**Passive carbon spring foot, size 26**

**Who and why**
- Lower-leg amputees up to 110 kg who walk outdoors every day. They need a foot that cushions heel strike, returns energy at push-off and needs no charging.
- Prosthetists fit it inside a cosmetic foot shell. They want one foot for left and right.

**Must fit**
- Leg side: receiver with four M8 set screws. It needs a male pyramid, 17.3 mm across the top flats, faces leaning 15°, on a dome of 26 mm radius. The screws pull the pyramid up with 10 to 13 kN.
- Shell: flat inner bed reaching 175 mm ahead of the leg's axis and 65 mm behind it; 70 mm wide at the ball, 55 mm at the heel. It passes load in 128 mm ahead of the axis and 43 mm behind.

**Targets**
- Bare height, floor to pyramid top: 130 mm at most
- Bare mass: 420 g at most
- Peak load in a step: 1.25 body weights at heel or ball; twist 50 N m
- Travel in a full step: 25 mm at the toe, 13 mm at the heel
- ISO 10328, level P6: 1,580 N cyclic, 2,490 N proof, 3,760 N ultimate
- Must survive a stair edge under the arch at full body weight
- −10 to 60 °C, rain and sweat
- No routine service beyond a yearly inspection

**Business**
- 3,000 a year in this size
- Factory cost: 250 euros at most, tooling apart
- We machine metals, form sheet and tube, mould plastics and rubber, laminate composites and assemble; suppliers cover castings, forgings, printed and sintered parts, coatings and standard hardware.

---

## What a step does to the foot

I put x = 0 on the leg's axis, with the toe at negative x, and z = 0 under the foot.

- Body weight: 110 × 9.81 = 1,079 N. Step peak: 1.25 × 1,079 = 1,349 N.
- Push-off at the ball: 1,349 × 0.128 = 173 N m about the leg's axis.
- Heel strike: 1,349 × 0.043 = 58 N m.

Push-off therefore sizes the forefoot and the clamp. Heel strike needs a spring that fits into a short, low space.

## Where the travel comes from

| Option | At the brief's limits | Verdict |
|---|---|---|
| Ankle pivot with rubber bumpers | A bumper 30 mm from the pivot carries 173 / 0.03 = 5.8 kN every step | Loses: pivot and bumper wear, and the brief allows no service |
| One thick leaf each for toe and heel | For the stiffness of two 4.8 mm leaves it must be 6.05 mm thick, and is stressed 26% higher | Loses on strength |
| Paired leaves, toe and heel joined by a sole spring | Two thin leaves share the load; no moving joint | Chosen |

Two forefoot leaves sweep from the toe up to the adapter. Two heel leaves start beneath them, run forward and down, turn through a C and run back to the heel. A thin base spring closes the triangle and bridges the shell's bed between toe and heel. Everything is symmetric, so one foot serves both sides.

The clamp's seat slopes at 45°. The forefoot leaves reach it in one arc of 154 to 158 mm radius. A level seat would need a second, reverse bend in each of them.

## Leaves thick enough for 110 kg

All four leaves are 41 mm wide. The forefoot leaves are 4.8 mm thick in the clamp, about 4.2 mm at x = −40, 3 mm at x = −100 and 2.5 mm or less at the tip. The taper follows the moment:

- Clamp exit: 1,349 × 118 mm = 159 N m; section 2 × 41 × 4.8² / 6 = 315 mm³; 505 MPa on average. The lower leaf is held only from the clamp spacer's front edge, and sees 675 N × 123 mm / 157 mm³ = 530 MPa.
- At x = −40: 1,349 × 88 mm = 119 N m on about 248 mm³; 480 MPa.

The heel leaves are 3.6 mm in the clamp and 3.8 mm at the front of the C. The worst place is where the lower limb enters the tight bend. There the outer leaf is 3.2 mm thick and carries 675 N at 44 mm, which gives about 430 MPa.

At 3,760 N the free-leaf sum gives 1,470 MPa in the lower forefoot leaf and about 1,200 MPa in the outer heel leaf. Carbon laminate fails in compression near 1,100 MPa. The bonded tips and the base spring take part of the moment, and I estimate 970 MPa in the forefoot leaf with their help; the heel leaf's relief isn't worked out yet. Only the ultimate test can settle that, so with two leaves I go no thinner, although thinner leaves would be softer.

The base spring is 2 mm thick at toe and heel and 1.5 mm in the arch, which stands 5 mm off the bed.

## A clamp that does not cut its own springs

Three M6 × 35 bolts pass through a pressure plate and the 18.8 mm stack into the adapter. At 10 N m each holds about 10 / (0.2 × 0.006) = 8.3 kN. About the seat's front line they resist 8.3 × (20 + 20 + 45) = 705 N m. Push-off asks 154 N m, and the ultimate load 428 N m.

The front bolt holes leave 27.8 mm of leaf width. At the clamp exit that would mean 745 MPa in a step, so the holes stand 20 mm behind it.

A bending leaf would dig into a sharp clamp edge. Seat and plate therefore curve away with a 50 mm radius. With an estimated 7.4 kN on 27 mm of width, contact pressure is about 120 MPa; a 1.5 mm edge radius would give 700 MPa.

Leaves still bend ahead of the front bolts, so a bond there would shear. The clamp spacers are bonded only from 7 mm behind those bolts. A cross slot ends the bond and traps squeezed-out epoxy. Two dowels line up the leaves. Polyester films keep the adapter and plate off the carbon in sweat and rain.

## Holding the pyramid down

An all-aluminium coupling would be dented by the set screws. An all-titanium adapter would weigh 1.6 times as much (4.43 / 2.81) and cost more. I put a titanium pyramid in an aluminium adapter. A 12 × 16 mm spigot takes the twist by its form. An M8 screw at 35 N m pulls the collar down with about 35 / (0.2 × 0.008) = 22 kN, against the receiver's 13 kN. The film and upper leaf close the screw's counterbore, so it cannot fall out.

## Soft layers only at the tips

Polyurethane spacers and pads join the tips, with pegs that place them and the base spring for bonding; the dowels place the leaves. The front of the heel spacer is bonded to the outer leaf only, so it bears at heel strike and lets the inner leaf lift at push-off. No elastomer goes into the clamp: it would creep at 60 °C and lose bolt preload.

## Pieces and processes at 3,000 a year

Prepreg cured in an autoclave would suit the springs, but 15,000 springs a year make its material and cycle costs heavy. Dry plies injected with epoxy in closed moulds serve the cost aim, and the mould sets both faces, which the clamp stack needs.

| Piece | Material | Process and what it asks |
|---|---|---|
| Four leaves | carbon-epoxy laminate | Closed mould; cured over-wide, trimmed, drilled |
| Base spring | carbon-epoxy laminate | Closed mould; cured to outline, drilled |
| Adapter | aluminium 7075-T6 | Turned; pocket, seat and flare milled; anodised |
| Pyramid | titanium grade 5 | Turned; spigot and four faces milled |
| Pressure plate | aluminium 7075-T6 | Milled from flat bar, anodised |
| Spacers and pads at the tips | TPU | Injection moulded with their pegs; pads have 2° draft |
| Two clamp spacers | phenolic laminate | Laser cut from 1 mm sheet |
| Two films | PET | Die-cut with their holes |

Bought: three ISO 7380 M6 × 35 bolts, one ISO 4762 M8 × 16 screw and two ISO 2338 4 × 30 dowels. There are no motors, bearings, cables or hoses.

## Building it, and looking after it

1. Set the pyramid in retaining compound and tighten its screw from below.
2. Press in the dowels and bond on the adapter's film.
3. Build the forefoot pair and the heel pair with wet adhesive, and stack both on the dowels.
4. Add the plate film, plate and bolts with thread lock. A straight driver reaches all three bolts behind the heel.
5. Bond on the pads and base spring, then cure.

The yearly inspection looks for delamination, noise and open bonds. The bonded foot is replaced, not repaired.

## Check against the brief

| Target | Verdict |
|---|---|
| Pyramid and dome | Met: 17.3 mm with the faces extended to the top plane, whose edge is rounded; 15°; 26 mm radius |
| Set screws' pull, 13 kN | Met by calculation: 22 kN of preload at usual friction, an estimated 16 kN at least |
| Shell | Met: 165 mm ahead, 59 mm behind; 63 mm at its widest, 47 mm at the heel |
| Left and right | Met: symmetric |
| Height 130 mm | Met: 116 mm |
| Mass 420 g | Met by calculation: I aimed at 345 g, and the volumes add up to about 370 g |
| Step load | Leaves met by calculation for a single step: 530 MPa at the worst section, against about 1,100 MPa; fatigue and bonds to be tested |
| Twist 50 N m | To be tested |
| Travel 25 and 13 mm | Missed: estimated 19 mm at the toe and 8 mm at the heel |
| ISO 10328 P6 | To be tested; the ultimate load has the least margin. Before that test, forefoot and heel must be calculated as one closed foot, and leaves added where they exceed 970 MPa |
| Stair edge | To be tested; estimated 710 MPa in the base spring |
| Temperature and wet | To be tested |
| No routine service | Not shown yet: there is no pivot or bearing, but leaves rub dry on the clamp's spacers and films, and the tip bonds flex; wear and bonds must be checked after the cyclic test |
| 250 euros | Not costed; served by the closed moulds, the aluminium adapter, bought fasteners and one foot for both sides |

I trade softness for strength: this foot is stiff. Before release, both pairs must become stacks of more and thinner leaves that reach 25 and 13 mm, with none stressed above the 970 MPa estimated now for the forefoot at the ultimate load. That costs money, longer clamp bolts and dowels and, to keep the heel's C from tightening under a thicker stack, part of the 14 mm of height still free; it may also take more than the 50 g still free, so the mass must be added up again. None of this is in the model yet: it still has two leaves in each pair, with the bolts, dowels and height that suit them. Three more places need the cyclic test: the edge of the toe spacer's bond (estimated 7 MPa of tension), the epoxy at the forefoot clamp spacer (7.5 MPa of shear), and the first thread of the pyramid's screw if friction leaves it at its lowest preload.

design.py (build123d, millimetres) builds the pieces and their assembly, and ends with product, the parts list, where each made piece names the folder of its shop programs. Its other words: joins: how the copies of a body hold; followers: pushed along until they touch; order: each copy with the way it comes from, and how far; show: about six seconds of the product at work; part_of: the larger machine; limbs: a latch, tab or flap that bends as part of its piece; carries: the load of its use; yearly: how many are made in a year; spec: the ratings, loads, sizes and flows of such a product.

FILE: design.py
"""Passive prosthetic foot, size 26: two forefoot leaves, two heel leaves and a base spring close a triangle under a pyramid adapter.

Pieces are drawn in the foot's own frame: x from toe to heel with 0 on the pyramid's axis, y across, z up from the floor.
"""

from math import asin, copysign, cos, degrees, radians, sin, sqrt, tan

from build123d import *


# The five springs are laminated: a plain-weave carbon skin on each face, over a core of unidirectional plies that run from toe to heel
SPRING_MATERIAL = "carbon-epoxy laminate"
SKIN_T, PLY_T = 0.2, 0.15
# Pads and tip spacers are polyether polyurethane of 85 Shore A
PAD_MATERIAL = "TPU"
PYRAMID_MATERIAL = "titanium grade 5"

# The clamp: "along" runs up the seat from the pyramid's axis, "depth" from the seat into the stack of leaves
SEAT_Z, SEAT_ANGLE = 73, 45
LEAF_W = 41
# The leaves' thickness sets the stiffness category; this is the one for the heaviest wearer of the size
FORE_T, HEEL_T, CLAMP_GAP = 4.8, 3.6, 1
SPACER_START, STACK_END = -15, 33
# Spacers and the adapter's film are bonded to the leaves only behind the front bolts: ahead of them the leaves still bend, and bear on them dry.
# A slot across each spacer ends the bond, and traps the epoxy that the bolts squeeze forward
CLAMP_BOND_START, TRAP_W, TRAP_L = 7, 2, 35
# Two bolts stand beside the pyramid's screw and one behind it, all where a straight driver passes behind the heel
FRONT_BOLTS, REAR_BOLT, DOWELS_AT, ROW_Y = 0, 25, 12, 11.5
BOLT_D, BOLT_L, BOLT_HOLE = 6, 35, 6.6  # ISO 7380 M6 x 35, class 10.9, zinc flake, tightened to 10 N m
BUTTON_D, BUTTON_H, BUTTON_RIM, BUTTON_TOP, BOLT_KEY = 10.5, 3.3, 0.5, 5, (4, 2.1)
# Two dowels in the adapter line up the leaves with the pyramid, and carry films, spacers and plate; ISO 2338 4 x 30, stainless
DOWEL_D, DOWEL_L, DOWEL_SEAT, DOWEL_HOLE, DOWEL_CLEAR = 4, 30, 3.98, 4.1, 4.4
# Plate and films: corners of one side as (along, across, radius). A film under the adapter and one on the plate keep the aluminium off the carbon
PLATE_T, PLATE_EDGE_R, PLATE_SIDE = 6.5, 1, [(-13, 17.5, 4), (15, 17.5, 8), (33, 5, 4)]
FILM_T, FILM_SIDE = 0.25, [(-25.5, 12.5, 6), (4, 20, 30), (31.5, 9.5, 8)]
# The clamp's exits flare: ahead of these lines seat and plate curve away, so that a bending leaf rolls onto a wide radius and meets no edge.
# The films run on under the flares, and lie loose there
FLARE_R, SEAT_FLARE, PLATE_FLARE = 50, -20, -7

# The tips: each leaf thins toward its tip, which is bonded to its mate over a spacer and to the base spring over a pad
TIP_T, TIP_GAP, PAD_INSET, PAD_DRAFT = 2.5, 1, 1, 2
TOE_X, BALL_X, SOLE_R, TOE_PAD_T = -151, -128, 200, 2
ROCKER_ANGLE, TOE_ANGLE, TOE_BOND_END = 5, 8, -102
HEEL_X, HEEL_FLAT_X, HEEL_R, HEEL_PAD_T = 55, 25, 46, 2
HEEL_BEND_ANGLE, HEEL_BOND_START = 35, 16
HEEL_PAD_START = 13
# The front of the heel spacer is a lip that is bonded to the outer leaf only: it bears at heel strike, and lets the inner leaf lift at push-off.
# A groove across its top ends the bond to the inner leaf
HEEL_LIP_END, GROOVE_R, GROOVE_DEPTH = 30, 2, 0.3
# The outer faces of a pair curve up this much sooner and later than its gap: the leaves are 3.9 thick in mid-forefoot and 3.3 to 3.8 round the heel's bend
FORE_TAPER, HEEL_TAPER = 3.5, 1.2
# Pads and spacers stand on two pegs in the lower leaf of their pair, and each pad on one in the base spring
TOE_PEG_X, HEEL_PEG_X, PEG_Y, PEG_HOLE, PEG_PLAY, PEG_H, SOLE_PEG_H = -138, 43, 9, 5, 0.2, 0.8, 1.5

# The base spring: reinforced under toe and heel, thinner in the arch
BASE_T, ARCH_T = 2, 1.5
ARCH_H, ARCH_FALL, ARCH_END, ARCH_RADII = 5, -27, -4, (400, 80, 80)
BASE_FRONT, BASE_BACK = -165, 59
SOLE_ARCS = [(24, -64), (100, -40), (250, 16.5)]  # toe, ball and waist: radius and turn

# The adapter: its dome is the seat of the leg's receiver
DOME_R, RIM_D, RIM_TOP, RIM_BOTTOM = 26, 42, 96.8, 92
WAIST_D, WAIST_Z, FOOT_D, FOOT_Z = 37.4, 76, 44.5, 54
NOSE, NOSE_W, NOSE_R, NOSE_ANGLE, NOSE_FLANK, NOSE_H = -26.3, 22, 10, 36, 15, 7
NOSE_EDGE_R = 1.5
COLLAR_D, COLLAR_H, COLLAR_PLAY = 20.8, 2.5, 0.15
BOLT_CORE, BOLT_THREAD, BOLT_DRILLED = 5, 10.7, 12.3
DOWEL_CORE, DOWEL_IN, DOWEL_REAMED, DOWEL_DRILLED = 3.8, 6, 7, 8

# The pyramid: the four-sided male coupling of modular prostheses, for a receiver with four M8 set screws
TOP_Z, HEAD_DIA, HEAD_BAND, TOP_R, NECK_D, NECK_R = 116, 19.6, 4.2, 2, 17.4, 1.5
NECK_AF, NECK_Z, FACE_ANGLE, ROOT_R = 13.8, 109.5, 15, 3
HOLE_D, HOLE_DEPTH = 5, 4.5
# An oblong spigot in a pocket of the adapter sets the faces square to the foot, and takes the leg's twist and bending
SPIGOT, SPIGOT_R, SPIGOT_L, SPIGOT_ROOT_R, SPIGOT_PLAY, POCKET_DEPTH = (12, 16), 3, 9, 1, 0.04, 9.5
# A screw from under the seat holds the collar down against the pull of the receiver's set screws; ISO 4762 M8 x 16, class 10.9, zinc flake, tightened to 35 N m
SCREW_D, SCREW_PITCH, SCREW_L, CAP_D, CAP_H, SCREW_KEY = 8, 1.25, 16, 13, 8, (6, 4.4)
SCREW_Z, SCREW_HOLE, COUNTERBORE_D = 88, 9, 14
SCREW_CORE, SCREW_THREAD, SCREW_DRILLED = 6.8, 12.2, 14.2

CHAMFER, LEAD_IN, DRILL_POINT = 0.5, 0.3, 140
RUN_OUT = 2  # how far a spring's side view runs past its rounded end

FORE_FLEX, FORE_RANGE = (-70, 11), 16
HEEL_FLEX, HEEL_RANGE = (11, 9), 16
WEARER_KG, STEP_PEAK = 110, 1.25  # heel strike and push-off, in body weights

SEAT = Plane(origin=(0, 0, SEAT_Z), x_dir=(cos(radians(SEAT_ANGLE)), 0, sin(radians(SEAT_ANGLE))), z_dir=(-sin(radians(SEAT_ANGLE)), 0, cos(radians(SEAT_ANGLE))))
LAYERS = [FORE_T, CLAMP_GAP, FORE_T, HEEL_T, CLAMP_GAP, HEEL_T]
DEPTHS = [sum(LAYERS[:k]) for k in range(len(LAYERS) + 1)]
STACK_T = DEPTHS[-1]
CLAMP_T = STACK_T + FILM_T + PLATE_T
TIPS = [0, TIP_T, TIP_T + TIP_GAP, 2 * TIP_T + TIP_GAP]
TOE_Z, HEEL_Z = BASE_T + TOE_PAD_T, BASE_T + HEEL_PAD_T
DOME_Z = RIM_TOP - sqrt(DOME_R**2 - (RIM_D / 2) ** 2)
COLLAR_TOP = DOME_Z + sqrt(DOME_R**2 - (COLLAR_D / 2) ** 2)
COLLAR_Z = round(COLLAR_TOP - COLLAR_H, 1)
SPIGOT_Z = COLLAR_Z - SPIGOT_L
BOLTS = [(FRONT_BOLTS, -ROW_Y), (FRONT_BOLTS, ROW_Y), (REAR_BOLT, 0)]
DOWELS = [(DOWELS_AT, -ROW_Y), (DOWELS_AT, ROW_Y)]


def down(angle):
    """From an arc's centre to its rim in the side view: straight down at 0, toward the heel as the angle grows."""
    return Vector(sin(radians(angle)), -cos(radians(angle)))


def on_seat(along, depth):
    point = SEAT.from_local_coords((along, 0, -depth))
    return Vector(point.X, point.Z)


def on_sole(height, angle):
    return Vector(BALL_X, SOLE_R) + down(angle) * (SOLE_R - height)


def on_heel(height, angle):
    return Vector(HEEL_FLAT_X, HEEL_Z + HEEL_R) + down(-angle) * (HEEL_Z + HEEL_R - height)


def on_dome(d):
    return d / 2, DOME_Z + sqrt(DOME_R**2 - (d / 2) ** 2)


def drill_point(d):
    return d / 2 / tan(radians(DRILL_POINT / 2))


def sole_angle(x, height=0):
    return degrees(asin((x - BALL_X) / (SOLE_R - height)))


def toe_curve(height, end_angle, tip=TOE_X):
    """The rocker under the toes, a height above the sole."""
    start = on_sole(height, sole_angle(tip - RUN_OUT))
    return [Edge.make_three_point_arc(start, on_sole(height, 0), on_sole(height, end_angle))]


def heel_curve(height, end_angle):
    """The heel's flat, and the start of its bend."""
    start, middle, end = (on_heel(height, angle) for angle in (0, end_angle / 2, end_angle))
    return [Edge.make_line((HEEL_X + RUN_OUT, height), start), Edge.make_three_point_arc(start, middle, end)]


def sweep_to_clamp(start, angle, end_angle, depth):
    """The arc that leaves start and runs tangent into the clamp at a depth, and the straight through the clamp."""
    normal = down(SEAT_ANGLE)
    radius = (on_seat(0, depth) - start).dot(normal) / (down(end_angle) - down(angle)).dot(normal)
    centre = start - down(angle) * radius
    middle, end = (centre + down(a) * radius for a in ((angle + end_angle) / 2, end_angle))
    return [Edge.make_three_point_arc(start, middle, end), Edge.make_line(end, on_seat(STACK_END + RUN_OUT, depth))]


def fore_face(k):
    """Face k of the forefoot pair, counted from the top."""
    sooner = FORE_TAPER * (1, 0, 0, -1)[k]
    tip = [Pos(-sooner, 0) * edge for edge in toe_curve(TOE_Z + TIPS[3 - k], TOE_ANGLE, TOE_X + sooner)]
    return tip + sweep_to_clamp(tip[-1] @ 1, TOE_ANGLE, SEAT_ANGLE, DEPTHS[k])


def heel_face(k):
    """Face k of the heel pair, counted from the outside of the C."""
    sooner = HEEL_TAPER * (-1, 0, 0, 1)[k]
    tip = [Pos(sooner, 0) * edge for edge in heel_curve(HEEL_Z + TIPS[k], HEEL_BEND_ANGLE)]
    return tip + sweep_to_clamp(tip[-1] @ 1, -HEEL_BEND_ANGLE, SEAT_ANGLE - 180, DEPTHS[3 + k])


def base_face(height, crest):
    """A face of the base spring: rocker, arch and flat heel."""
    rocker = toe_curve(height, ROCKER_ANGLE, BASE_FRONT)
    start = rocker[-1] @ 1
    rise = start.X + (crest - start.Y) / tan(radians(ROCKER_ANGLE))
    with BuildLine(mode=Mode.PRIVATE) as arch:
        FilletPolyline(start, (rise, crest), (ARCH_FALL, crest), (ARCH_END, height), (BASE_BACK + RUN_OUT, height), radius=ARCH_RADII)
    return rocker + arch.edges().sort_by(Axis.X)


def side_view(one, other):
    """The band between two faces."""
    with BuildSketch(Plane.XZ) as band:
        with BuildLine():
            add([*one, *other])
            Line(one[0] @ 0, other[0] @ 0)
            Line(one[-1] @ 1, other[-1] @ 1)
        make_face()
    return band.sketch


def end_trim(plane, tip, way, width=LEAF_W):
    """What is taken off to leave a half-round end at x = tip; way points out of the strip."""
    with BuildSketch(plane) as trim:
        with Locations((tip, 0)):
            Rectangle(width, 2 * width)
        with Locations((tip - way * width / 2, 0)):
            Circle(width / 2, mode=Mode.SUBTRACT)
    return trim.sketch


def clamp_holes(plane, dowel_hole):
    with BuildSketch(plane) as holes:
        with Locations(BOLTS):
            Circle(BOLT_HOLE / 2)
        with Locations(DOWELS):
            Circle(dowel_hole / 2)
    return holes.sketch


def peg_pair(x):
    return [(x, -PEG_Y), (x, PEG_Y)]


def peg_holes(places):
    with BuildSketch() as holes:
        with Locations(places):
            Circle(PEG_HOLE / 2)
    return holes.sketch


def height_at(face, x):
    """How high a face lies at x, near the floor."""
    plumb = Edge.make_line((x, -1), (x, LEAF_W / 2))
    return min(face, key=plumb.distance_to).closest_points(plumb)[0].Y


def leaf(one, other, tip, way, stock, pegs=()):
    """A leaf between two faces, half-round at its tip and at the clamp. With stock on each edge it is the undrilled blank."""
    with BuildPart() as part:
        extrude(side_view(one, other), amount=LEAF_W / 2 + stock, both=True)
        extrude(end_trim(Plane.XY, tip, way), amount=LEAF_W / 2, mode=Mode.SUBTRACT)
        extrude(end_trim(SEAT, STACK_END, 1), amount=STACK_T + RUN_OUT, both=True, mode=Mode.SUBTRACT)
        if not stock:
            extrude(clamp_holes(SEAT, DOWEL_HOLE), amount=STACK_T + RUN_OUT, both=True, mode=Mode.SUBTRACT)
            if pegs:
                extrude(peg_holes(pegs), amount=LEAF_W / 2, mode=Mode.SUBTRACT)
    return part.part


def make_upper_forefoot_leaf(stock=0):
    return leaf(fore_face(0), fore_face(1), TOE_X, -1, stock)


def make_lower_forefoot_leaf(stock=0):
    return leaf(fore_face(2), fore_face(3), TOE_X, -1, stock, peg_pair(TOE_PEG_X))


def make_outer_heel_leaf(stock=0):
    return leaf(heel_face(0), heel_face(1), HEEL_X, 1, stock, peg_pair(HEEL_PEG_X))


def make_inner_heel_leaf(stock=0):
    return leaf(heel_face(2), heel_face(3), HEEL_X, 1, stock)


def make_base_spring(drilled=True):
    with BuildPart() as part:
        extrude(side_view(base_face(0, ARCH_H), base_face(BASE_T, ARCH_H + ARCH_T)), amount=LEAF_W, both=True)
        with BuildSketch(Plane.XY):
            with BuildLine():
                point, heading = Vector(BASE_FRONT, 0), Vector(0, 1)
                for radius, turn in SOLE_ARCS:
                    arc = JernArc(point, heading, radius, turn)
                    point, heading = arc @ 1, arc % 1
                # The straight flank runs tangent into the round heel
                heel_r = (point.Y * heading.X + (BASE_BACK - point.X) * heading.Y) / (heading.X + heading.Y)
                flank = Line(point, Vector(BASE_BACK - heel_r * (1 + heading.Y), heel_r * heading.X))
                RadiusArc(flank @ 1, (BASE_BACK, 0), heel_r)
                mirror(about=Plane.XZ)
            make_face()
        extrude(amount=2 * ARCH_H, both=True, mode=Mode.INTERSECT)
        if drilled:
            extrude(peg_holes([(TOE_PEG_X, 0), (HEEL_PEG_X, 0)]), amount=2 * ARCH_H, both=True, mode=Mode.SUBTRACT)
    return part.part


def tongue(start, tip, width):
    """A strip from x = start to a half-round tip."""
    half = copysign(width / 2, tip - start)
    root = tip - half
    with BuildSketch() as outline:
        with BuildLine():
            Polyline((root, half), (start, half), (start, -half), (root, -half))
            ThreePointArc((root, -half), (tip, 0), (root, half))
        make_face()
    return outline.sketch


def pegs(face, places, height):
    """Pegs that stand on a face, upward or downward by the sign of their height, with a lead-in at the end."""
    level = height_at(face, places[0][0])
    with BuildPart(mode=Mode.PRIVATE) as part:
        with BuildSketch(Plane.XY.offset(level + height)):
            with Locations(places):
                Circle((PEG_HOLE - PEG_PLAY) / 2)
        extrude(amount=-height - copysign(TIP_GAP / 2, height))
        chamfer(part.edges().group_by(Axis.Z)[-1 if height > 0 else 0], LEAD_IN)
    return part.part


def tip_spacer(below, above, start, tip, peg_x):
    """The layer of elastomer between the tips of a pair."""
    with BuildPart() as part:
        extrude(tongue(start, tip, LEAF_W), amount=LEAF_W / 2, dir=(0, 0, 1))
        extrude(side_view(below, above), amount=LEAF_W, both=True, mode=Mode.INTERSECT)
        add(pegs(below, peg_pair(peg_x), -PEG_H))
    return part.part


def heel_gap():
    """The faces of the heel pair's gap, from the tip to just past the spacer."""
    angle = degrees(asin((HEEL_FLAT_X - HEEL_BOND_START + TIP_GAP) / (HEEL_R - TIP_T)))
    return [heel_curve(HEEL_Z + height, angle) for height in TIPS[1:3]]


def make_toe_spacer():
    return tip_spacer(fore_face(2)[:1], fore_face(1)[:1], TOE_BOND_END, TOE_X, TOE_PEG_X)


def make_heel_spacer():
    layer = tip_spacer(*heel_gap(), HEEL_BOND_START, HEEL_X, HEEL_PEG_X)
    with BuildPart() as part:
        add(layer)
        with BuildSketch(Plane.XZ):
            with Locations((HEEL_LIP_END - TRAP_W / 2, HEEL_Z + TIPS[2] - GROOVE_DEPTH + GROOVE_R)):
                Circle(GROOVE_R)
        extrude(amount=TRAP_L / 2, both=True, mode=Mode.SUBTRACT)
    return part.part


def pad(below, above, start, tip, peg_x):
    """The wedge of elastomer between the base spring and a pair."""
    with BuildPart() as part:
        extrude(tongue(start, tip, LEAF_W - 2 * PAD_INSET), amount=LEAF_W / 2, dir=(0, 0, 1), taper=PAD_DRAFT)
        extrude(side_view(below, above), amount=LEAF_W / 2, both=True, mode=Mode.INTERSECT)
        add(pegs(above, peg_pair(peg_x), PEG_H))
        add(pegs(below, [(peg_x, 0)], -SOLE_PEG_H))
    return part.part


def toe_bed():
    """The top of the base spring under the toe pad."""
    rocker = toe_curve(BASE_T, ROCKER_ANGLE)[0]
    return [rocker, Edge.make_line(rocker @ 1, rocker @ 1 + rocker % 1 * (TOE_BOND_END + RUN_OUT - (rocker @ 1).X))]


def heel_bed():
    """The top of the base spring under the heel pad."""
    return [Edge.make_line((HEEL_X + RUN_OUT, BASE_T), (HEEL_PAD_START - RUN_OUT, BASE_T))]


def make_toe_pad():
    return pad(toe_bed(), fore_face(3)[:1], TOE_BOND_END, TOE_X + PAD_INSET, TOE_PEG_X)


def make_heel_pad():
    return pad(heel_bed(), heel_face(0)[:2], HEEL_PAD_START, HEEL_X - PAD_INSET, HEEL_PEG_X)


def make_clamp_spacer():
    with BuildPart() as part:
        extrude(tongue(SPACER_START, STACK_END, LEAF_W), amount=CLAMP_GAP, dir=(0, 0, 1))
        extrude(clamp_holes(Plane.XY, DOWEL_CLEAR), amount=CLAMP_GAP, mode=Mode.SUBTRACT)
        with BuildSketch():
            with Locations((CLAMP_BOND_START - TRAP_W / 2, 0)):
                SlotOverall(TRAP_L, TRAP_W, rotation=90)
        extrude(amount=CLAMP_GAP, mode=Mode.SUBTRACT)
    return part.part


def corners(side):
    """Both sides of a symmetric outline, once round."""
    return [(x, -y, radius) for x, y, radius in side] + side[::-1]


def clamp_layer(side, thickness):
    with BuildPart() as part:
        with BuildSketch() as outline:
            Polygon([corner[:2] for corner in corners(side)], align=None)
            for x, y, radius in corners(side):
                fillet(outline.vertices().sort_by_distance((x, y))[0], radius)
        extrude(amount=thickness)
        extrude(clamp_holes(Plane.XY, DOWEL_CLEAR), amount=thickness, mode=Mode.SUBTRACT)
    return part.part


def flare(plane, start):
    """What is taken off a clamping face ahead of along = start. The plane's x runs along the face, and its y into the metal."""
    with BuildSketch(plane) as relief:
        with Locations((start, 0)):
            Rectangle(FLARE_R / 2, FLARE_R, align=(Align.MAX, Align.CENTER))
        with Locations((start, FLARE_R)):
            Circle(FLARE_R, mode=Mode.SUBTRACT)
    return relief.sketch


def make_pressure_plate():
    layer = clamp_layer(PLATE_SIDE, PLATE_T)
    with BuildPart() as part:
        add(layer)
        # The outer edges toward the leaf are rounded, the others are broken, and the front flares
        fillet(part.faces().sort_by(Axis.Z)[-1].outer_wire().edges(), PLATE_EDGE_R)
        outside, inside = (part.faces().filter_by(Plane.XY).sort_by(Axis.Z)[k] for k in (0, -1))
        chamfer([*outside.edges(), *(edge for hole in inside.inner_wires() for edge in hole.edges())], LEAD_IN)
        extrude(flare(Plane((0, 0, PLATE_T), x_dir=(1, 0, 0), z_dir=(0, 1, 0)), PLATE_FLARE), amount=LEAF_W / 2, both=True, mode=Mode.SUBTRACT)
    return part.part


def make_plate_film():
    return clamp_layer(PLATE_SIDE, FILM_T)


def make_insulating_film():
    return clamp_layer(FILM_SIDE, FILM_T)


def blind_hole(plane, d, core, depth, drilled):
    """The half section of a blind hole, tapped or reamed to d, that goes down from the plane's origin."""
    with BuildSketch(plane) as section:
        Polygon((0, 0), (0, -drilled - drill_point(core)), (core / 2, -drilled), (core / 2, -depth), (d / 2, -depth), (d / 2, -LEAD_IN), (d / 2 + LEAD_IN, 0), align=None)
    return section.sketch


def spigot_outline(plane=Plane.XY, play=0):
    with BuildSketch(plane) as outline:
        RectangleRounded(SPIGOT[0] - play, SPIGOT[1] - play, SPIGOT_R - play / 2)
    return outline.sketch


def adapter_waist():
    return Edge.make_three_point_arc((RIM_D / 2, RIM_BOTTOM), (WAIST_D / 2, WAIST_Z), (FOOT_D / 2, FOOT_Z))


def adapter_nose():
    """The front outline of the seat."""
    along, across = NOSE + NOSE_FLANK * cos(radians(NOSE_ANGLE)), NOSE_W / 2 + NOSE_FLANK * sin(radians(NOSE_ANGLE))
    with BuildLine(mode=Mode.PRIVATE) as outline:
        FilletPolyline((along, -across), (NOSE, -NOSE_W / 2), (NOSE, NOSE_W / 2), (along, across), radius=NOSE_R)
    return outline.wire()


def make_adapter():
    seat, lip = SEAT.offset(FILM_T), on_dome(COLLAR_D + 2 * CHAMFER)
    with BuildPart() as part:
        # Dome, rim band and waisted flank
        with BuildSketch(Plane.XZ):
            with BuildLine():
                Polyline(
                    (FOOT_D / 2, FOOT_Z), (COUNTERBORE_D / 2, FOOT_Z), (COUNTERBORE_D / 2, SCREW_Z), (SCREW_HOLE / 2, SCREW_Z),
                    (SCREW_HOLE / 2, COLLAR_Z), (COLLAR_D / 2, COLLAR_Z), (COLLAR_D / 2, lip[1] - CHAMFER), lip,
                )
                RadiusArc(lip, (RIM_D / 2, RIM_TOP), DOME_R)
                Line((RIM_D / 2, RIM_TOP), (RIM_D / 2, RIM_BOTTOM))
                add(adapter_waist())
            make_face()
        revolve(axis=Axis.Z)
        # The pocket for the pyramid's spigot; its lead-in clears the spigot's root
        extrude(spigot_outline(Plane.XY.offset(COLLAR_Z)), amount=-POCKET_DEPTH, mode=Mode.SUBTRACT)
        chamfer(part.faces().filter_by(Plane.XY).sort_by(Axis.Z)[-1].inner_wires()[0].edges(), SPIGOT_ROOT_R)
        # The slanted seat, and its blunt, rounded nose
        split(bisect_by=seat, keep=Keep.TOP)
        nose = adapter_nose()
        with BuildSketch(seat):
            with BuildLine():
                add(nose)
                Polyline(nose @ 1, nose @ 1 - (2 * NOSE_FLANK, 0), nose @ 0 - (2 * NOSE_FLANK, 0), nose @ 0)
            make_face()
        extrude(amount=NOSE_H, mode=Mode.SUBTRACT)
        path = seat * nose
        with BuildSketch(Plane(path @ 0, x_dir=seat.z_dir, z_dir=path % 0)):
            Rectangle(2 * NOSE_EDGE_R, 2 * NOSE_EDGE_R)
            with Locations((NOSE_EDGE_R, NOSE_EDGE_R)):
                Circle(NOSE_EDGE_R, mode=Mode.SUBTRACT)
        sweep(path=path, mode=Mode.SUBTRACT)
        # The seat flares toward the nose
        extrude(flare(Plane(seat.origin, x_dir=seat.x_dir, z_dir=-seat.y_dir), SEAT_FLARE), amount=FOOT_D / 2, both=True, mode=Mode.SUBTRACT)
        # Threads for the clamp bolts and seats for the dowels
        for places, sizes in ((BOLTS, (BOLT_D, BOLT_CORE, BOLT_THREAD, BOLT_DRILLED)), (DOWELS, (DOWEL_SEAT, DOWEL_CORE, DOWEL_REAMED, DOWEL_DRILLED))):
            for place in places:
                mouth = Plane(seat.from_local_coords(place), x_dir=seat.x_dir, z_dir=seat.y_dir)
                revolve(blind_hole(mouth, *sizes), axis=Axis(mouth.origin, seat.z_dir), mode=Mode.SUBTRACT)
    return part.part


def pyramid_head():
    """The turned outline from the top face down to the collar's rim."""
    with BuildLine(mode=Mode.PRIVATE) as outline:
        FilletPolyline((HOLE_D / 2 + CHAMFER, TOP_Z), (HEAD_DIA / 2, TOP_Z), (HEAD_DIA / 2, TOP_Z - HEAD_BAND), radius=TOP_R)
        FilletPolyline((HEAD_DIA / 2, TOP_Z - HEAD_BAND), on_dome(NECK_D), on_dome(COLLAR_D - COLLAR_PLAY), radius=NECK_R)
    return outline.edges()


def make_pyramid():
    collar, floor = (COLLAR_D - COLLAR_PLAY) / 2, TOP_Z - HOLE_DEPTH
    with BuildPart() as part:
        with BuildSketch(Plane.XZ):
            with BuildLine():
                add(pyramid_head())
                Polyline(
                    on_dome(2 * collar), (collar, COLLAR_Z + LEAD_IN), (collar - LEAD_IN, COLLAR_Z), (0, COLLAR_Z),
                    # Axial hole
                    (0, floor - drill_point(HOLE_D)), (HOLE_D / 2, floor), (HOLE_D / 2, TOP_Z - CHAMFER), (HOLE_D / 2 + CHAMFER, TOP_Z),
                )
            make_face()
        revolve(axis=Axis.Z)
        # The spigot, with a radius at its root, a lead-in, and the thread for the screw
        extrude(spigot_outline(Plane.XY.offset(COLLAR_Z), SPIGOT_PLAY), amount=-SPIGOT_L)
        fillet(part.faces().filter_by(Plane.XY).sort_by(Axis.Z)[1].inner_wires()[0].edges(), SPIGOT_ROOT_R)
        chamfer(part.edges().group_by(Axis.Z)[0], CHAMFER)
        mouth = Plane((0, 0, SPIGOT_Z), x_dir=(1, 0, 0), z_dir=(0, 1, 0))
        revolve(blind_hole(mouth, SCREW_D, SCREW_CORE, SCREW_THREAD, SCREW_DRILLED), axis=Axis.Z, mode=Mode.SUBTRACT)
        # Four leaning faces for the receiver's set screws, each with a radius at its root
        for turn in range(0, 360, 90):
            with BuildSketch(Plane.XZ.rotated((0, 0, turn))):
                with Locations(Location((NECK_AF / 2, NECK_Z), -FACE_ANGLE)):
                    with Locations((0, -ROOT_R)):
                        RectangleRounded(HEAD_DIA, HEAD_DIA, ROOT_R, align=(Align.MIN, Align.MIN))
            extrude(amount=COLLAR_D, both=True, mode=Mode.SUBTRACT)
    return part.part


def hex_socket(top, across_flats, depth):
    with BuildPart(mode=Mode.PRIVATE) as socket:
        with BuildSketch(Plane.XY.offset(top)):
            RegularPolygon(across_flats / 2, 6, major_radius=False)
        extrude(amount=-depth)
    return socket.part


def make_clamp_bolt():
    with BuildPart() as part:
        with BuildSketch(Plane.XZ):
            with BuildLine():
                Polyline((BUTTON_TOP / 2, BUTTON_H), (0, BUTTON_H), (0, -BOLT_L), (BOLT_D / 2, -BOLT_L), (BOLT_D / 2, 0), (BUTTON_D / 2, 0), (BUTTON_D / 2, BUTTON_RIM))
                RadiusArc((BUTTON_D / 2, BUTTON_RIM), (BUTTON_TOP / 2, BUTTON_H), -BOLT_D)
            make_face()
        revolve(axis=Axis.Z)
        chamfer(part.edges().sort_by(Axis.Z)[0], CHAMFER)
        add(hex_socket(BUTTON_H, *BOLT_KEY), mode=Mode.SUBTRACT)
    return part.part


def make_pyramid_screw():
    with BuildPart() as part:
        Cylinder(CAP_D / 2, CAP_H, align=(Align.CENTER, Align.CENTER, Align.MIN))
        Cylinder(SCREW_D / 2, SCREW_L, align=(Align.CENTER, Align.CENTER, Align.MAX))
        chamfer([part.edges().sort_by(Axis.Z)[k] for k in (0, -1)], CHAMFER)
        add(hex_socket(CAP_H, *SCREW_KEY), mode=Mode.SUBTRACT)
    return part.part


def make_dowel():
    with BuildPart() as part:
        Cylinder(DOWEL_D / 2, DOWEL_L, align=(Align.CENTER, Align.CENTER, Align.MIN))
        chamfer(part.edges().filter_by(GeomType.CIRCLE), LEAD_IN)
    return part.part


FOOT = Location((0, 0, 0), (0, 0, 90))  # the toe points to -y
HEAD_DOWN = Location((0, 0, 0), (180, 0, 0))


def in_clamp(depth, along=0, across=0):
    return FOOT * SEAT.location * Location((along, across, -depth))


def placed(x, z):
    """A point or direction of the side view, in the product's frame."""
    return [0, x, z]


if __name__ == "__main__":
    spacer, dowel, bolt = make_clamp_spacer(), make_dowel(), make_clamp_bolt()
    assembly = Compound(children=[
        FOOT * make_adapter(),  # Adapter-1
        FOOT * make_pyramid(),  # Pyramid-1
        FOOT * Location((0, 0, SCREW_Z)) * HEAD_DOWN * make_pyramid_screw(),  # Pyramid screw with thread lock-1
        FOOT * make_upper_forefoot_leaf(),  # Upper forefoot leaf-1
        FOOT * make_lower_forefoot_leaf(),  # Lower forefoot leaf-1
        FOOT * make_outer_heel_leaf(),  # Outer heel leaf-1
        FOOT * make_inner_heel_leaf(),  # Inner heel leaf-1
        FOOT * make_base_spring(),  # Base spring-1
        FOOT * make_toe_spacer(),  # Toe spacer-1
        FOOT * make_toe_pad(),  # Toe pad-1
        FOOT * make_heel_spacer(),  # Heel spacer-1
        FOOT * make_heel_pad(),  # Heel pad-1
        in_clamp(0) * make_insulating_film(),  # Insulating film-1
        *[in_clamp(depth) * spacer for depth in (DEPTHS[2], DEPTHS[5])],  # Clamp spacer
        in_clamp(STACK_T + FILM_T) * make_plate_film(),  # Plate film-1
        in_clamp(CLAMP_T) * make_pressure_plate(),  # Pressure plate-1
        *[in_clamp(DOWEL_L - DOWEL_IN - FILM_T, *place) * dowel for place in DOWELS],  # Dowel
        *[in_clamp(CLAMP_T, *place) * HEAD_DOWN * bolt for place in BOLTS],  # Clamp bolt with thread lock
    ])

GLOSSY = {"material": SPRING_MATERIAL, "finish": "#23231f plastic"}
MATT = {"material": SPRING_MATERIAL, "finish": "#3c3b3a plastic"}
ELASTOMER = {"material": PAD_MATERIAL, "finish": "#1b1b1b plastic"}
BELOW_SEAT = placed(*list(down(SEAT_ANGLE))[:2])
INTO_HEEL = placed(*list(down(90 + SEAT_ANGLE / 2))[:2])

TOE = {"box": [[BASE_FRONT - RUN_OUT, -LEAF_W, -1], [FORE_FLEX[0], LEAF_W, HEEL_R / 2 + RUN_OUT]], "at": placed(*FORE_FLEX), "axis": [-1, 0, 0], "range": [0, FORE_RANGE]}
HEEL = {"box": [[HEEL_FLEX[0], -LEAF_W, -1], [BASE_BACK + RUN_OUT, LEAF_W, HEEL_R / 2 + RUN_OUT]], "at": placed(*HEEL_FLEX), "axis": [1, 0, 0], "range": [0, HEEL_RANGE]}
WEIGHT = round(WEARER_KG * 9.81)

product = {
    "name": "Carbon spring prosthetic foot",
    "yearly": 3000,
    "part_of": "prosthetic leg",
    "pieces": {
        "Adapter": {"folder": "adapter", "material": "aluminium 7075-T6", "finish": "#101012 anodised"},
        "Pyramid": {"folder": "pyramid", "material": PYRAMID_MATERIAL, "finish": "titanium"},
        "Upper forefoot leaf": {"folder": "upper_forefoot_leaf", **GLOSSY},
        "Lower forefoot leaf": {"folder": "lower_forefoot_leaf", **MATT},
        "Outer heel leaf": {"folder": "outer_heel_leaf", **MATT},
        "Inner heel leaf": {"folder": "inner_heel_leaf", **MATT},
        "Base spring": {"folder": "base_spring", **MATT},
        "Toe spacer": {"folder": "toe_spacer", **ELASTOMER},
        "Toe pad": {"folder": "toe_pad", **ELASTOMER},
        "Heel spacer": {"folder": "heel_spacer", **ELASTOMER},
        "Heel pad": {"folder": "heel_pad", **ELASTOMER},
        "Insulating film": {"folder": "insulating_film", "material": "PET", "finish": "black plastic"},
        "Clamp spacer": {"folder": "clamp_spacer", "material": "phenolic laminate", "finish": "#1c1d20 plastic"},
        "Plate film": {"folder": "plate_film", "material": "PET", "finish": "black plastic"},
        "Pressure plate": {"folder": "pressure_plate", "material": "aluminium 7075-T6", "finish": "#101012 anodised"},
        "Dowel": {"bought": f"ISO2338 {DOWEL_D}x{DOWEL_L}", "finish": "stainless steel"},
        "Pyramid screw with thread lock": {"bought": f"ISO4762 M{SCREW_D}x{SCREW_L}", "finish": "zinc steel"},
        "Clamp bolt with thread lock": {"bought": f"ISO7380 M{BOLT_D}x{BOLT_L}", "finish": "zinc steel"},
    },
    # The laminate's bond faces cure under peel ply, which is stripped just before bonding; pads and spacers are roughened, degreased and primed.
    # They are bonded with two-part structural polyurethane (15 MPa in lap shear), the layers of the clamp with toughened epoxy.
    # Ahead of the clamp's bond line, and over the heel spacer's lip, the leaves stay as moulded and are waxed, so that no adhesive takes there.
    # All bonds cure once the stack stands on its dowels and the bolts are tight
    "joins": [
        ["Pyramid-1", "Adapter-1", "glue"],  # retaining compound, over an activator on both passive metals, fills the play of spigot and collar, and keeps water out
        ["Dowel-1", "Adapter-1", "press"],
        ["Dowel-2", "Adapter-1", "press"],
        ["Insulating film-1", "Adapter-1", "glue"],
        ["Insulating film-1", "Upper forefoot leaf-1", "glue"],
        ["Clamp spacer-1", "Upper forefoot leaf-1", "glue"],
        ["Clamp spacer-1", "Lower forefoot leaf-1", "glue"],
        ["Clamp spacer-2", "Outer heel leaf-1", "glue"],
        ["Clamp spacer-2", "Inner heel leaf-1", "glue"],
        ["Toe spacer-1", "Upper forefoot leaf-1", "glue"],
        ["Toe spacer-1", "Lower forefoot leaf-1", "glue"],
        ["Toe pad-1", "Lower forefoot leaf-1", "glue"],
        ["Toe pad-1", "Base spring-1", "glue"],
        ["Heel spacer-1", "Inner heel leaf-1", "glue"],
        ["Heel spacer-1", "Outer heel leaf-1", "glue"],
        ["Heel pad-1", "Outer heel leaf-1", "glue"],
        ["Heel pad-1", "Base spring-1", "glue"],
    ],
    "limbs": [
        {"name": "forefoot bending", "of": "Base spring-1", "with": ["Toe pad-1"], **TOE},
        {"name": "lower forefoot tip", "of": "Lower forefoot leaf-1", "with": ["Toe spacer-1"], **TOE},
        {"name": "upper forefoot tip", "of": "Upper forefoot leaf-1", **TOE},
        {"name": "heel compression", "of": "Base spring-1", "with": ["Heel pad-1"], **HEEL},
        {"name": "outer heel tip", "of": "Outer heel leaf-1", "with": ["Heel spacer-1"], **HEEL},
        {"name": "inner heel tip", "of": "Inner heel leaf-1", **HEEL},
    ],
    "followers": [
        {"joint": "lower forefoot tip", "between": ["lower forefoot tip", "Toe pad-1"], "toward": -1},
        {"joint": "upper forefoot tip", "between": ["upper forefoot tip", "Toe spacer-1"], "toward": -1},
        {"joint": "outer heel tip", "between": ["outer heel tip", "Heel pad-1"], "toward": -1},
        {"joint": "inner heel tip", "between": ["inner heel tip", "Heel spacer-1"], "toward": -1},
    ],
    "order": [
        {"put": ["Adapter-1"]},
        {"put": ["Pyramid-1"], "from": [0, 0, 1], "travel": 30},
        {"put": ["Pyramid screw with thread lock-1"], "from": [0, 0, -1], "travel": 50},
        {"put": ["Dowel-1", "Dowel-2"], "from": BELOW_SEAT, "travel": 20},
        {"put": ["Insulating film-1"], "from": BELOW_SEAT, "travel": 30},
        {"group": "forefoot pair", "steps": [
            {"put": ["Lower forefoot leaf-1"]},
            {"put": ["Clamp spacer-1", "Toe spacer-1"], "from": [0, 0, 1], "travel": 20},
            {"put": ["Upper forefoot leaf-1"], "from": [0, 0, 1], "travel": 30},
        ]},
        {"put": ["@forefoot pair"], "from": BELOW_SEAT, "travel": 40},
        {"group": "heel pair", "steps": [
            {"put": ["Outer heel leaf-1"]},
            {"put": ["Clamp spacer-2"], "from": INTO_HEEL, "travel": 60},
            {"put": ["Heel spacer-1"], "from": [0, 0, 1], "travel": 20},
            {"put": ["Inner heel leaf-1"], "from": INTO_HEEL, "travel": 80},
        ]},
        {"put": ["@heel pair"], "from": BELOW_SEAT, "travel": 40},
        {"put": ["Plate film-1"], "from": BELOW_SEAT, "travel": 20},
        {"put": ["Pressure plate-1"], "from": BELOW_SEAT, "travel": 20},
        {"put": [f"Clamp bolt with thread lock-{n + 1}" for n in range(len(BOLTS))], "from": BELOW_SEAT, "travel": 40},
        {"put": ["Toe pad-1", "Heel pad-1"], "from": [0, 0, -1], "travel": 20},
        {"put": ["Base spring-1"], "from": [0, 0, -1], "travel": 20},
    ],
    "show": 2 * [
        {"move": {"heel compression": HEEL_RANGE}, "seconds": 0.7},
        {"move": {"heel compression": HEEL_RANGE / 3, "forefoot bending": FORE_RANGE / 3}, "seconds": 0.7},
        {"move": {"heel compression": 0, "forefoot bending": FORE_RANGE}, "seconds": 0.9},
        {"move": {"forefoot bending": 0}, "seconds": 0.7},
    ],
    "carries": [{"on": ["Pyramid-1"], "newtons": WEIGHT}],
    "spec": {
        "grams": 345, "size": [BASE_BACK - BASE_FRONT, None, TOP_Z], "use": "worn, outdoor", "celsius": [-10, 60], "drop_mm": 1000,
        # Heel strike and push-off, with the pyramid held by the leg
        "loads": [{"on": "Base spring-1", "newtons": round(STEP_PEAK * WEIGHT), "way": [0, 0, 1], "at": placed(x, 0)} for x in (HEEL_PEG_X, BALL_X)],
    },
}
